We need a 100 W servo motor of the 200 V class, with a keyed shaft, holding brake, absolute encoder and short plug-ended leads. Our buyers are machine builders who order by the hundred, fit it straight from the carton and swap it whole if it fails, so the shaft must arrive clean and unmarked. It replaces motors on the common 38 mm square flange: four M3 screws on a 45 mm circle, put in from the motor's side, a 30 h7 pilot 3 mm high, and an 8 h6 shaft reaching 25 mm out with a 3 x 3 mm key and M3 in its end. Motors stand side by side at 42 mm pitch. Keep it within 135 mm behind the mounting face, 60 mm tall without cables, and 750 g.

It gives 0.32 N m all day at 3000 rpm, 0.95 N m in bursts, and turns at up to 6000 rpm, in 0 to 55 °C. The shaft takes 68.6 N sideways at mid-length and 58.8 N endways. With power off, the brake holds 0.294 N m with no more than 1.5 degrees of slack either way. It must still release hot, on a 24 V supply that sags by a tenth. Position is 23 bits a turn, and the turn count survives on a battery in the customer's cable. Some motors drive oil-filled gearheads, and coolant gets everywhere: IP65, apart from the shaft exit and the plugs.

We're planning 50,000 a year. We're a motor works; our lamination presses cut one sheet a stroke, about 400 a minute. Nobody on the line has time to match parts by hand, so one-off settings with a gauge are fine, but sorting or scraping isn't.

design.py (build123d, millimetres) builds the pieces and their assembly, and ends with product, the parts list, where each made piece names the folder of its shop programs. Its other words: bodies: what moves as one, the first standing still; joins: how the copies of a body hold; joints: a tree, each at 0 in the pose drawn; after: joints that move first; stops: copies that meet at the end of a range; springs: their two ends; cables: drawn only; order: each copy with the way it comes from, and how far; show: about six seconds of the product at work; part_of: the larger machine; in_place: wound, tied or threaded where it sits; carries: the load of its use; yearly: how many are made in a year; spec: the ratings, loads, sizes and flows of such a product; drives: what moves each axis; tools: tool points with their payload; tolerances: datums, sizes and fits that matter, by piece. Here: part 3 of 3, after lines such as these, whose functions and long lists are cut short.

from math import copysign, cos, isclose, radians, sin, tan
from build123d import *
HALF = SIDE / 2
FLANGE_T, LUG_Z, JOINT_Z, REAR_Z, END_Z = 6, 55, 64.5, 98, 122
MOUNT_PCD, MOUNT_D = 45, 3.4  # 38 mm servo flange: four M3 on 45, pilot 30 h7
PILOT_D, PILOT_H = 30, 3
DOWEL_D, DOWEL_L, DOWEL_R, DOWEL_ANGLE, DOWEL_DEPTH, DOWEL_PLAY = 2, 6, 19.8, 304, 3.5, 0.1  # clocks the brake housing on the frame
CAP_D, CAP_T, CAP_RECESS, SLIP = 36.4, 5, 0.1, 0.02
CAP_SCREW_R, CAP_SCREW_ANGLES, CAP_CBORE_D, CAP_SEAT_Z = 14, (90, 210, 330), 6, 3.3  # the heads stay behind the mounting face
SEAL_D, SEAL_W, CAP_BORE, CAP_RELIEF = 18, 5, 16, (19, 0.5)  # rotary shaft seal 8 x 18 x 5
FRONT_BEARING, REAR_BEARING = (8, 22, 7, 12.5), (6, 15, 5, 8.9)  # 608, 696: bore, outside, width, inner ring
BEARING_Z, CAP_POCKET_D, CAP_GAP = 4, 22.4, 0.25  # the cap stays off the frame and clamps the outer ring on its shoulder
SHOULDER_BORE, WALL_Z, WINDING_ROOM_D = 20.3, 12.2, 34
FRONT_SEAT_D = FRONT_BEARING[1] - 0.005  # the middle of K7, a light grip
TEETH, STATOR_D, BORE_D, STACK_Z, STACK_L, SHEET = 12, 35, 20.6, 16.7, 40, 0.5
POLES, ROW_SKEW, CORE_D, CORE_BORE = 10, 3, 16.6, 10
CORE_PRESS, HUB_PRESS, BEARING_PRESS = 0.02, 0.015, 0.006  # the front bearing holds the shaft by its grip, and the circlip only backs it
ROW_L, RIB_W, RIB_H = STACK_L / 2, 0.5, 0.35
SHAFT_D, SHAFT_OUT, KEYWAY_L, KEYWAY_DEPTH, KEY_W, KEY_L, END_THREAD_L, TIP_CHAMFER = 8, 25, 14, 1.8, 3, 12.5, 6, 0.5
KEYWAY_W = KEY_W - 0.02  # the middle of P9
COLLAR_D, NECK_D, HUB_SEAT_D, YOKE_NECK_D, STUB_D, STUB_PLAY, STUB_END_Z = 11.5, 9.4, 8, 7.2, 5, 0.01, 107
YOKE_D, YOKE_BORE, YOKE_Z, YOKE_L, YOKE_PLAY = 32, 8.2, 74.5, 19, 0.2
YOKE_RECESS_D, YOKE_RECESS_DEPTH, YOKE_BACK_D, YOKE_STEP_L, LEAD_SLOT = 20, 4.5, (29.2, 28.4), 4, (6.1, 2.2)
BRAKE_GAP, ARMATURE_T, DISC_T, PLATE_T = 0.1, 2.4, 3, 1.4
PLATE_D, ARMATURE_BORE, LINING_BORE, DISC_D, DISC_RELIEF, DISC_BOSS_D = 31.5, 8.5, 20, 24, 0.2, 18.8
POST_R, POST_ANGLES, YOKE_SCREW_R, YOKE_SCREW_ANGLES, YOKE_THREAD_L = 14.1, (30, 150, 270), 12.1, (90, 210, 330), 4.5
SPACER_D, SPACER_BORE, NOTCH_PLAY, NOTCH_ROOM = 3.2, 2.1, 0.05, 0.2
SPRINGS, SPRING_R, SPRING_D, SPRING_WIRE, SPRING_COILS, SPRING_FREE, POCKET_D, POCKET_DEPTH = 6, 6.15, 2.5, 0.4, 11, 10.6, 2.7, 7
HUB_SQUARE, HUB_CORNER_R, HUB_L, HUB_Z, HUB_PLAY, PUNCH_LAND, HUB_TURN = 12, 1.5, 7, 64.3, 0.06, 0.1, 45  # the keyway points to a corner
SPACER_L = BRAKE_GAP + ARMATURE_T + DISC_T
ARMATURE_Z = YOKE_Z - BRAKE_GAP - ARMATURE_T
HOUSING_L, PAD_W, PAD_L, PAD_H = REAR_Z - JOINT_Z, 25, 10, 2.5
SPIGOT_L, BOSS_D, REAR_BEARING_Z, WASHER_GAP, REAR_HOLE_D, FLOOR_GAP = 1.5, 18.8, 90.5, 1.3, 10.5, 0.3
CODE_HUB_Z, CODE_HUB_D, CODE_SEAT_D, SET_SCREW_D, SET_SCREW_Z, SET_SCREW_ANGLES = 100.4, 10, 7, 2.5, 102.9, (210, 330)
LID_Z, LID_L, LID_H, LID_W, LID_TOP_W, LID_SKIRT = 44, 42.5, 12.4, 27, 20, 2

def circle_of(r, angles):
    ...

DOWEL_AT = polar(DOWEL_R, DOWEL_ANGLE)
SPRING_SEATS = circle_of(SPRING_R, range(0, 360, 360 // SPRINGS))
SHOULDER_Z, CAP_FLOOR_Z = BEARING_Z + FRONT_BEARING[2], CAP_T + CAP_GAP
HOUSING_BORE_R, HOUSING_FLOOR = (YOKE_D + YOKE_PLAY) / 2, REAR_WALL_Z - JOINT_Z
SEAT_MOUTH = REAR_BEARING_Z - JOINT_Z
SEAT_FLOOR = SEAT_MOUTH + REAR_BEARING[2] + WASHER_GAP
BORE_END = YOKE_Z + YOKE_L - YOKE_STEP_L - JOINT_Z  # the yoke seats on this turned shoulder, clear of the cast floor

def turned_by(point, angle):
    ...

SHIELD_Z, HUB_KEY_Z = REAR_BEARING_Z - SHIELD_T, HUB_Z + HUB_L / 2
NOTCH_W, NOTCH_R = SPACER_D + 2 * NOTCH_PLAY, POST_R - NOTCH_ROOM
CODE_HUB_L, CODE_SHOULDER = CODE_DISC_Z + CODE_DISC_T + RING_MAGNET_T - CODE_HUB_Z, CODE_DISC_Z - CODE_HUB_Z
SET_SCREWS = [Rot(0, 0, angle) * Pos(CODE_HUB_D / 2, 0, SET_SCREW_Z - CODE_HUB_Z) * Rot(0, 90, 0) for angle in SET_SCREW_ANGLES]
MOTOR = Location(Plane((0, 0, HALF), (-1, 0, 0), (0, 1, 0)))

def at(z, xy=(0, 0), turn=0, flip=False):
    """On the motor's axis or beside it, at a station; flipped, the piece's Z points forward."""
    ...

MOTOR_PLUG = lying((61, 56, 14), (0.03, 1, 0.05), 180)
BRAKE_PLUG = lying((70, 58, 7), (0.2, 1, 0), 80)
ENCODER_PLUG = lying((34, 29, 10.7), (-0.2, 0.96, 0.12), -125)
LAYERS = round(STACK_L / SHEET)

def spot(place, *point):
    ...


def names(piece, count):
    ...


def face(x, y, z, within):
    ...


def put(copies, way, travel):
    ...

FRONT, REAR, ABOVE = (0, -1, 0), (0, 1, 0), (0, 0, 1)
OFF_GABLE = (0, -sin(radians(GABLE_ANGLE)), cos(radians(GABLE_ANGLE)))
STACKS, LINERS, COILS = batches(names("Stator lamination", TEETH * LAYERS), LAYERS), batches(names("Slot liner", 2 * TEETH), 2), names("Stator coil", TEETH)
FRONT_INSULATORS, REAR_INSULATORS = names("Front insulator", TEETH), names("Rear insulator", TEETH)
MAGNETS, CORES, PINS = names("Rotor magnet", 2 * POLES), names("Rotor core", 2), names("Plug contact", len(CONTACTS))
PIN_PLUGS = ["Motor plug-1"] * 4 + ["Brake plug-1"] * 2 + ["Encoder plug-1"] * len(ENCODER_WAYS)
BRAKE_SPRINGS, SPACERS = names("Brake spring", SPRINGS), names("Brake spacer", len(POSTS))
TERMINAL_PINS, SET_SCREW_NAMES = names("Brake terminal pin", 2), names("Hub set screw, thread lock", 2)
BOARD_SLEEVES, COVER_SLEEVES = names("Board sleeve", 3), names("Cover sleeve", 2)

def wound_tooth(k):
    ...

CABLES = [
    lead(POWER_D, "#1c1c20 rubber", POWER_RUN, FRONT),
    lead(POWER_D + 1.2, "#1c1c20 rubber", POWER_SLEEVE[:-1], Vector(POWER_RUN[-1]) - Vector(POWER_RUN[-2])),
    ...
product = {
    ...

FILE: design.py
    "joins": [
        *[[a, b, "press"] for stack in STACKS for a, b in zip(stack, stack[1:])],  # interlocked in the die
        *[[stack[LAYERS // 2], "Frame-1", "glue"] for stack in STACKS],  # the frame is shrunk on every sheet, over retaining compound
        *[[liner, stack[LAYERS // 2], "glue"] for pair, stack in zip(LINERS, STACKS) for liner in pair],  # the coil holds them until the resin has set
        *[[cap, stack[0], "press"] for cap, stack in zip(FRONT_INSULATORS, STACKS)],  # each peg goes through three sheets and holds until the coil is wound
        *[[cap, stack[-1], "press"] for cap, stack in zip(REAR_INSULATORS, STACKS)],  # likewise
        *[[cap, "Connection board-1", "stake"] for cap in REAR_INSULATORS],
        *[[coil, cap, "tie"] for coil, *caps in zip(COILS, FRONT_INSULATORS, REAR_INSULATORS) for cap in caps],
        ["Stator socket-1", "Connection board-1", "solder"],
        ["Stator lead plug-1", "Stator socket-1", "press"],
        ["Stator potting-1", "Frame-1", "glue"],
        ["Housing dowel-1", "Frame-1", "press"],
        ["Oil seal-1", "Bearing cap-1", "press"],
        ["Front bearing outer ring-1", "Frame-1", "press"],
        *[[piece, "Rotor shaft-1", "press"] for piece in (*CORES, "Front bearing inner ring-1", "Rear bearing inner ring-1", "Brake hub-1")],  # the rings' bores, up to 0.008 small, are drawn nominal
        ["Circlip-1", "Rotor shaft-1", "snap"],
        *[[magnet, CORES[k // POLES], "glue"] for k, magnet in enumerate(MAGNETS)],
        ["Magnet wrap-1", MAGNETS[0], "glue"],
        ["Brake bobbin-1", "Brake yoke-1", "glue"],
        ["Brake coil-1", "Brake bobbin-1", "tie"],
        *[["Brake bobbin-1", pin, "overmould"] for pin in TERMINAL_PINS],
        *[[pin, "Brake lead plug-1", "press"] for pin in TERMINAL_PINS],
        ["Encoder LED-1", "Encoder carrier-1", "glue"],
        ["Encoder LED-1", "Encoder board-1", "solder"],
        ["Encoder code disc-1", "Encoder hub-1", "glue"],
        ["Turn count magnet-1", "Encoder hub-1", "glue"],
        ["Encoder detector-1", "Encoder board-1", "solder"],
        ["Encoder grating-1", "Encoder detector-1", "glue"],
        ["Encoder socket-1", "Encoder board-1", "solder"],
        ["Encoder lead plug-1", "Encoder socket-1", "press"],
        ["Caution label-1", "Frame-1", "glue"],
        ["Nameplate-1", "Frame-1", "glue"],
        ["Wrap tape-1", "Shaft wrap-1", "glue"],
        ["Shaft wrap-1", "Rotor shaft-1", "press"],  # a snug sleeve, pushed on by hand
        *[[pin, plug, "press"] for pin, plug in zip(PINS, PIN_PLUGS)],  # they latch by two lances each
    ],
    "joints": [
        {"name": "shaft", "type": "hinge", "on": "frame", "moves": "rotor", "at": [0, 0, HALF], "axis": list(REAR), "after": {"brake": BRAKE_GAP}},
        {"name": "brake", "type": "slide", "on": "frame", "moves": "armature", "at": [0, ARMATURE_Z, HALF], "axis": list(REAR), "range": [0, BRAKE_GAP]},  # pulled by the brake coil
    ],
    "stops": [{"joint": "brake", "at": 0, "between": ["Brake armature-1", "Friction disc-1"]},
              {"joint": "brake", "at": BRAKE_GAP, "between": ["Brake armature-1", "Brake yoke-1"]}],
    "springs": [{"copy": copy, "from": ["frame", list(spot(MOTOR, x, y, YOKE_Z + POCKET_DEPTH))], "to": ["armature", list(spot(MOTOR, x, y, YOKE_Z - BRAKE_GAP))]}
                for copy, (x, y) in zip(BRAKE_SPRINGS, SPRING_SEATS)],
    "drives": [{"joint": "shaft", "by": [COILS[0], MAGNETS[0]], "rated": 0.32, "peak": 0.95, "speed": 6000 * 6, "brake": True}],
    "tools": [{"on": "Rotor shaft-1", "at": [0, -SHAFT_OUT / 2, HALF], "payload_kg": 7}],
    "cables": CABLES,
    "order": [
        {"put": ["Frame-1"]},
        {"group": "stator", "steps": [
            *[step for k in range(TEETH) for step in (wound_tooth(k), put(f"@tooth {k + 1}", REAR, STACK_L + 10))],
            put("Connection board-1", REAR, 5),
            put("Stator socket-1", REAR, 5)]},
        put("@stator", REAR, 60),  # into the heated frame, the socket into its notch; the stacks are gauged to their length within half a sheet
        {"put": ["Stator potting-1"], "in_place": "poured"},  # under vacuum, round a mandrel whose collar keeps the spigot's seat clean, with the notch and the face screws' holes plugged
        put("Housing dowel-1", REAR, 6),
        {"group": "rotor", "steps": [
            {"put": ["Rotor shaft-1"]},
            put(CORES[0], REAR, 90),
            put(CORES[1], REAR, 70),
            put(MAGNETS[:POLES], FRONT, 45),
            put(MAGNETS[POLES:], REAR, 45),
            {"put": ["Magnet wrap-1"], "in_place": "wound"},
            put(["Front bearing outer ring-1", "Front bearing inner ring-1"], FRONT, 40),
            put("Circlip-1", FRONT, 32),
            put("Hub key-1", ABOVE, 4),
            put("Brake hub-1", REAR, 45)]},
        put("@rotor", FRONT, 115),
        put("Bearing cap-1", FRONT, 32),  # on flange sealant, which fills the gap behind it
        put(names("Face screw, thread lock", 3), FRONT, 16),  # evenly, to 0.5 N m
        {"group": "rear end", "steps": [  # built mouth up
            {"put": ["Brake housing-1"]},
            put("Wave washer-1", FRONT, 36),
            put(["Rear bearing outer ring-1", "Rear bearing inner ring-1"], FRONT, 36),
            put("Dust shield-1", FRONT, 30),  # the yoke's recess then keeps it within reach of the shaft's lead-in
            {"group": "brake", "steps": [
                {"put": ["Brake yoke-1"]},
                {"group": "brake coil", "steps": [{"put": ["Brake bobbin-1"]}, put(TERMINAL_PINS, ABOVE, 4), {"put": ["Brake coil-1"], "in_place": "wound"}]},
                put("@brake coil", FRONT, 12),
                put(BRAKE_SPRINGS, FRONT, 10),
                put(SPACERS, FRONT, 5),
                put("Brake armature-1", FRONT, 8),
                put("Friction disc-1", FRONT, 6),  # on a square mandrel that pilots in the yoke's bore
                put("Brake plate-1", FRONT, 5),
                put(names("Brake plate screw, thread lock", 3), FRONT, 12)]},  # the gap is then gauged
            put("@brake", FRONT, 34),  # the lug runs along its slot, which brings the threads under their holes
            put(names("Yoke screw, thread lock", 3), REAR, 12)]},
        # The brake is released through its pins, and the shaft turned until the hub finds the disc. A tube through the rear hole backs the bearing's inner ring.
        put("@rear end", REAR, 48),  # on flange sealant, which is too thin to draw
        put(names("Tie screw, thread lock", 4), REAR, 45),
        put("Earth terminal-1", ABOVE, 5),
        put("Earth lock washer-1", ABOVE, 5),
        put("Earth screw-1", ABOVE, 10),
        put("Power gasket-1", ABOVE, 6),
        put("Stator lead plug-1", ABOVE, 8),  # the power cable comes finished, with its plugs, ring terminal, ferrule and gland
        put("Brake lead plug-1", ABOVE, 6),
        put("Power cable gland-1", ABOVE, 5),
        put("Power cable ferrule-1", ABOVE, 5),
        put("Power cover-1", ABOVE, 16),
        put(names("Power cover screw, thread lock", 3), ABOVE, 18),  # the compound also seals the tail screw's through hole
        {"group": "carrier", "steps": [{"put": ["Encoder carrier-1"]}, put("Encoder LED-1", REAR, 12)]},
        put("@carrier", REAR, 12),
        put(BOARD_SLEEVES, REAR, 12),
        # The hub is clamped by its set screws on a master spindle. The disc's tracks are centred there under a camera, within 0.002, before the bond is cured.
        {"group": "code wheel", "steps": [{"put": ["Encoder hub-1"]}, put("Encoder code disc-1", REAR, 4), put("Turn count magnet-1", REAR, 4)]},
        put("@code wheel", REAR, 12),
        {"group": "reader", "steps": [{"put": ["Encoder board-1"]}, put("Encoder socket-1", REAR, 4), put("Encoder detector-1", FRONT, 4), put("Encoder grating-1", FRONT, 4)]},
        put("@reader", REAR, 6),  # over the pegs and the LED's leads, which are soldered from behind
        put(names("Board screw, thread lock", 3), REAR, 20),  # to 0.15 N m
        # The hub is slid back against a feeler between disc and grating, and clamped. The motor then runs against a master encoder:
        # the controller stores the electrical zero and the error of run-out that is left, 6 minutes of arc at most, and takes it out.
        *[put(screw, Vector(spot(at(0) * place, 0, 0, 1)) - (at(0) * place).position, 18) for screw, place in zip(SET_SCREW_NAMES, SET_SCREWS)],
        put("Encoder gasket-1", REAR, 22),
        put("Encoder lead plug-1", REAR, 6),
        put("Encoder cover-1", REAR, 24),
        put(COVER_SLEEVES, REAR, 24),
        put(names("Encoder cover screw, thread lock", 2), REAR, 30),
        put("Cable ferrule-1", ABOVE, 8),  # ferrule, gland and plate are threaded on the cable beforehand
        put("Encoder cable gland-1", OFF_GABLE, 6),
        put("Outlet plate-1", OFF_GABLE, 6),
        put(names("Outlet screw", 2), OFF_GABLE, 10),
        put("Oil seal-1", FRONT, 30),  # greased, closed face first, over a sleeve that covers the keyway
        put("Key-1", ABOVE, 5),  # pressed in between the flanks, 0.02 tight
        put("Shaft wrap-1", FRONT, 25),
        {"put": ["Wrap tape-1"], "in_place": "wound"},
        put("Caution label-1", (1, 0, 0), 3),
        put("Nameplate-1", (-1, 0, 0), 3),
        put(["Motor plug-1"], ABOVE, 15),
        put(["Brake plug-1"], (1, 0, 0), 15),
        put(["Encoder plug-1"], (1, 0, 1), 20),
        *[put([pin for pin, its in zip(PINS, PIN_PLUGS) if its == name], place.position - Vector(spot(place, 0, 0, 1)), 24)
          for name, place in (("Motor plug-1", MOTOR_PLUG), ("Brake plug-1", BRAKE_PLUG), ("Encoder plug-1", ENCODER_PLUG))],
    ],
    "show": [{"move": {"brake": BRAKE_GAP}, "seconds": 0.4}, {"move": {"shaft": 90}, "seconds": 0.7}, {"move": {"shaft": 180}, "seconds": 0.7},
             {"move": {"shaft": 1080}, "seconds": 2, "steady": True}, {"move": {"shaft": 0}, "seconds": 1.8}, {"move": {"brake": 0}, "seconds": 0.4}],
    "tolerances": {  # the lengths hold the wave washer's room within 0.3, the brake hub 0.3 or more off the armature, and the code disc within its setting
        "Frame": {"general": "ISO 2768-mK", "datums": [[HALF - 2, HALF - 6, 0], [STATOR_D / 2, 0, STACK_Z + ROW_L]],
                  "features": [{"at": [STATOR_D / 2, 0, STACK_Z + ROW_L], "size": "H7"}, {"at": [CAP_D / 2, 0, CAP_T / 2], "size": "H6", "position": 0.02},
                               {"at": [FRONT_SEAT_D / 2, 0, BEARING_Z + 4], "size": "JS7", "position": 0.02, "ra": 0.8},
                               face((FRONT_SEAT_D + SHOULDER_BORE) / 4, 0, SHOULDER_Z, 0.03), face(0, CAP_D / 2 - 1, CAP_FLOOR_Z, 0.03),
                               face(HALF - 2, HALF - 7, JOINT_Z, 0.03), face(0, HALF, LID_Z, 0.03), {"at": [*DOWEL_AT, JOINT_Z - 2], "d": DOWEL_D, "position": 0.05}]},
        "Bearing cap": {"general": "ISO 2768-mK", "datums": [[CAP_POCKET_D / 2 - 1, 0, BEARING_Z], [(CAP_D - SLIP) / 2, 0, CAP_T / 2]],
                        "features": [{"at": [(CAP_D - SLIP) / 2, 0, CAP_T / 2], "size": "js6"}, {"at": [PILOT_D / 2, 0, -PILOT_H / 2], "size": "h7", "position": 0.02},
                                     {"at": [SEAL_D / 2, 0, 0], "size": "H8", "position": 0.03}, face(CAP_SCREW_R, 0, CAP_T, 0.03), face(PILOT_D / 2 + 1, 0, CAP_RECESS, 0.03)]},
        "Brake housing": {"general": "ISO 2768-mK", "datums": [[HALF - 2, HALF - 7, 0], [(STATOR_D - SLIP) / 2, 0, -SPIGOT_L / 2]],
                          "features": [{"at": [(STATOR_D - SLIP) / 2, 0, -SPIGOT_L / 2], "size": "h7"},
                                       {"at": [REAR_BEARING[1] / 2, 0, SEAT_MOUTH + 3], "size": "H7", "position": 0.025, "ra": 0.8},
                                       {"at": [HOUSING_BORE_R, 0, BORE_END - 5], "size": "H9", "position": 0.05},
                                       {"at": [REAR_HOLE_D / 2, 0, HOUSING_L - 0.5], "size": "H8", "position": 0.05},
                                       face(YOKE_D / 2 - 0.5, 0, BORE_END, 0.05), face(REAR_BEARING[1] / 2 - 1, 0, SEAT_FLOOR, 0.05), face(HALF - 2, 0, HOUSING_L, 0.05),
                                       face(LID_W / 2 - 2, HALF, 10, 0.03), {"at": [*DOWEL_AT, 2], "d": DOWEL_D + DOWEL_PLAY, "position": 0.05}]},
        "Rotor shaft": {"general": "ISO 2768-fH", "datums": [[COLLAR_D / 2 - 0.8, 0, SHOULDER_Z], [(FRONT_BEARING[0] + BEARING_PRESS) / 2, 0, BEARING_Z + 3]],
                        "features": [{"at": [SHAFT_D / 2, 0, -SHAFT_OUT / 3], "size": "h6", "ra": 0.4},
                                     {"at": [(FRONT_BEARING[0] + BEARING_PRESS) / 2, 0, BEARING_Z + 3], "size": "js5", "ra": 0.4},
                                     {"at": [(CORE_BORE + CORE_PRESS) / 2, 0, STACK_Z + ROW_L], "size": "js5"}, {"at": [(HUB_SEAT_D + HUB_PRESS) / 2, 0, HUB_Z + 2], "size": "js5"},
                                     {"at": [REAR_BEARING[0] / 2, 0, REAR_BEARING_Z + 2], "size": "js5", "position": 0.01, "ra": 0.4},
                                     {"at": [(STUB_D - STUB_PLAY) / 2, 0, SET_SCREW_Z], "size": "js5", "position": 0.01, "ra": 0.4},
                                     face((NECK_D + HUB_SEAT_D) / 4, 0, HUB_Z, 0.05), face((YOKE_NECK_D + REAR_BEARING[0]) / 4, 0, SHIELD_Z, 0.05),
                                     *[face(way * KEYWAY_W / 2, SHAFT_D / 2 - 1, KEYWAY_L / 2 - SHAFT_OUT, 0.006) for way in (-1, 1)]]},
        "Rotor core": {"features": [{"at": [CORE_BORE / 2, 0, ROW_L / 2], "size": "H6"}]},
        "Brake hub": {"datums": [[HUB_SQUARE / 2 - 1, 0, 0], [HUB_SEAT_D / 2, 0, HUB_L / 2]],
                      "features": [{"at": [HUB_SEAT_D / 2, 0, HUB_L / 2], "size": "H6"}, *[face(x, y, HUB_L / 2, 0.01) for x, y in circle_of(HUB_SQUARE / 2, range(0, 360, 90))]]},

        "Friction disc": {"datums": [[DISC_D / 2 - 1, 0, 0]],
                          "features": [face(DISC_D / 2 - 1, 0, DISC_T, 0.02), *[face(x, y, 1, 0.01) for x, y in circle_of((HUB_SQUARE + HUB_PLAY) / 2, range(0, 360, 90))]]},
        "Brake armature": {"datums": [[DISC_D / 2 - 1, 0, 0]],
                           "features": [face(DISC_D / 2 - 1, 0, ARMATURE_T, 0.005), *[face(*turned_by((POST_R + 0.5, way * NOTCH_W / 2), angle), 1, 0.015) for angle in POST_ANGLES for way in (-1, 1)]]},
        "Brake spacer": {"datums": [[(SPACER_D + SPACER_BORE) / 4, 0, 0]], "features": [face((SPACER_D + SPACER_BORE) / 4, 0, SPACER_L, 0.005), {"at": [SPACER_D / 2, 0, SPACER_L / 2], "size": "js10"}]},
        "Brake yoke": {"datums": [[YOKE_D / 2 - 0.5, 0, YOKE_L - YOKE_STEP_L], [YOKE_D / 2, 0, YOKE_L / 2]],
                       "features": [face(POST_R, 0, 0, 0.05), {"at": [YOKE_D / 2, 0, YOKE_L / 2], "size": "js10"}, {"at": [YOKE_BORE / 2, 0, YOKE_L / 2], "size": "JS11", "position": 0.1}]},
        "Encoder hub": {"datums": [[(CODE_HUB_D + CODE_SEAT_D) / 4, 0, CODE_SHOULDER], [STUB_D / 2, 0, CODE_SHOULDER]], "features": [{"at": [STUB_D / 2, 0, CODE_SHOULDER], "size": "H6", "ra": 0.8}]},
    },
    "part_of": "machine axis",
    "carries": [{"on": ["Rotor shaft-1"], "newtons": 68.6}],
    # Watts are those at the shaft; IP65 leaves out the shaft's exit and the plugs. Fuse and overload trip are the drive's.
    # Full torque (36 W of loss) holds to 40 C on a mount of 1.6 K/W, and 80% of it at 55 C: the encoder then stays near 100 C, and at 105 C it has the drive trip.
    "spec": {"grams": 680, "volts": 200, "watts": 100, "ip": 65, "rpm": 6000, "celsius": [0, 55],
             "mates": [["Frame-1", f"PCD {MOUNT_PCD}"], ["Rotor shaft-1", "M3"]],
             "loads": [{"on": "Rotor shaft-1", "newtons": 58.8, "way": list(REAR), "at": [0, -SHAFT_OUT, HALF]}, {"joint": "shaft", "newton_metres": 0.95}]},
}
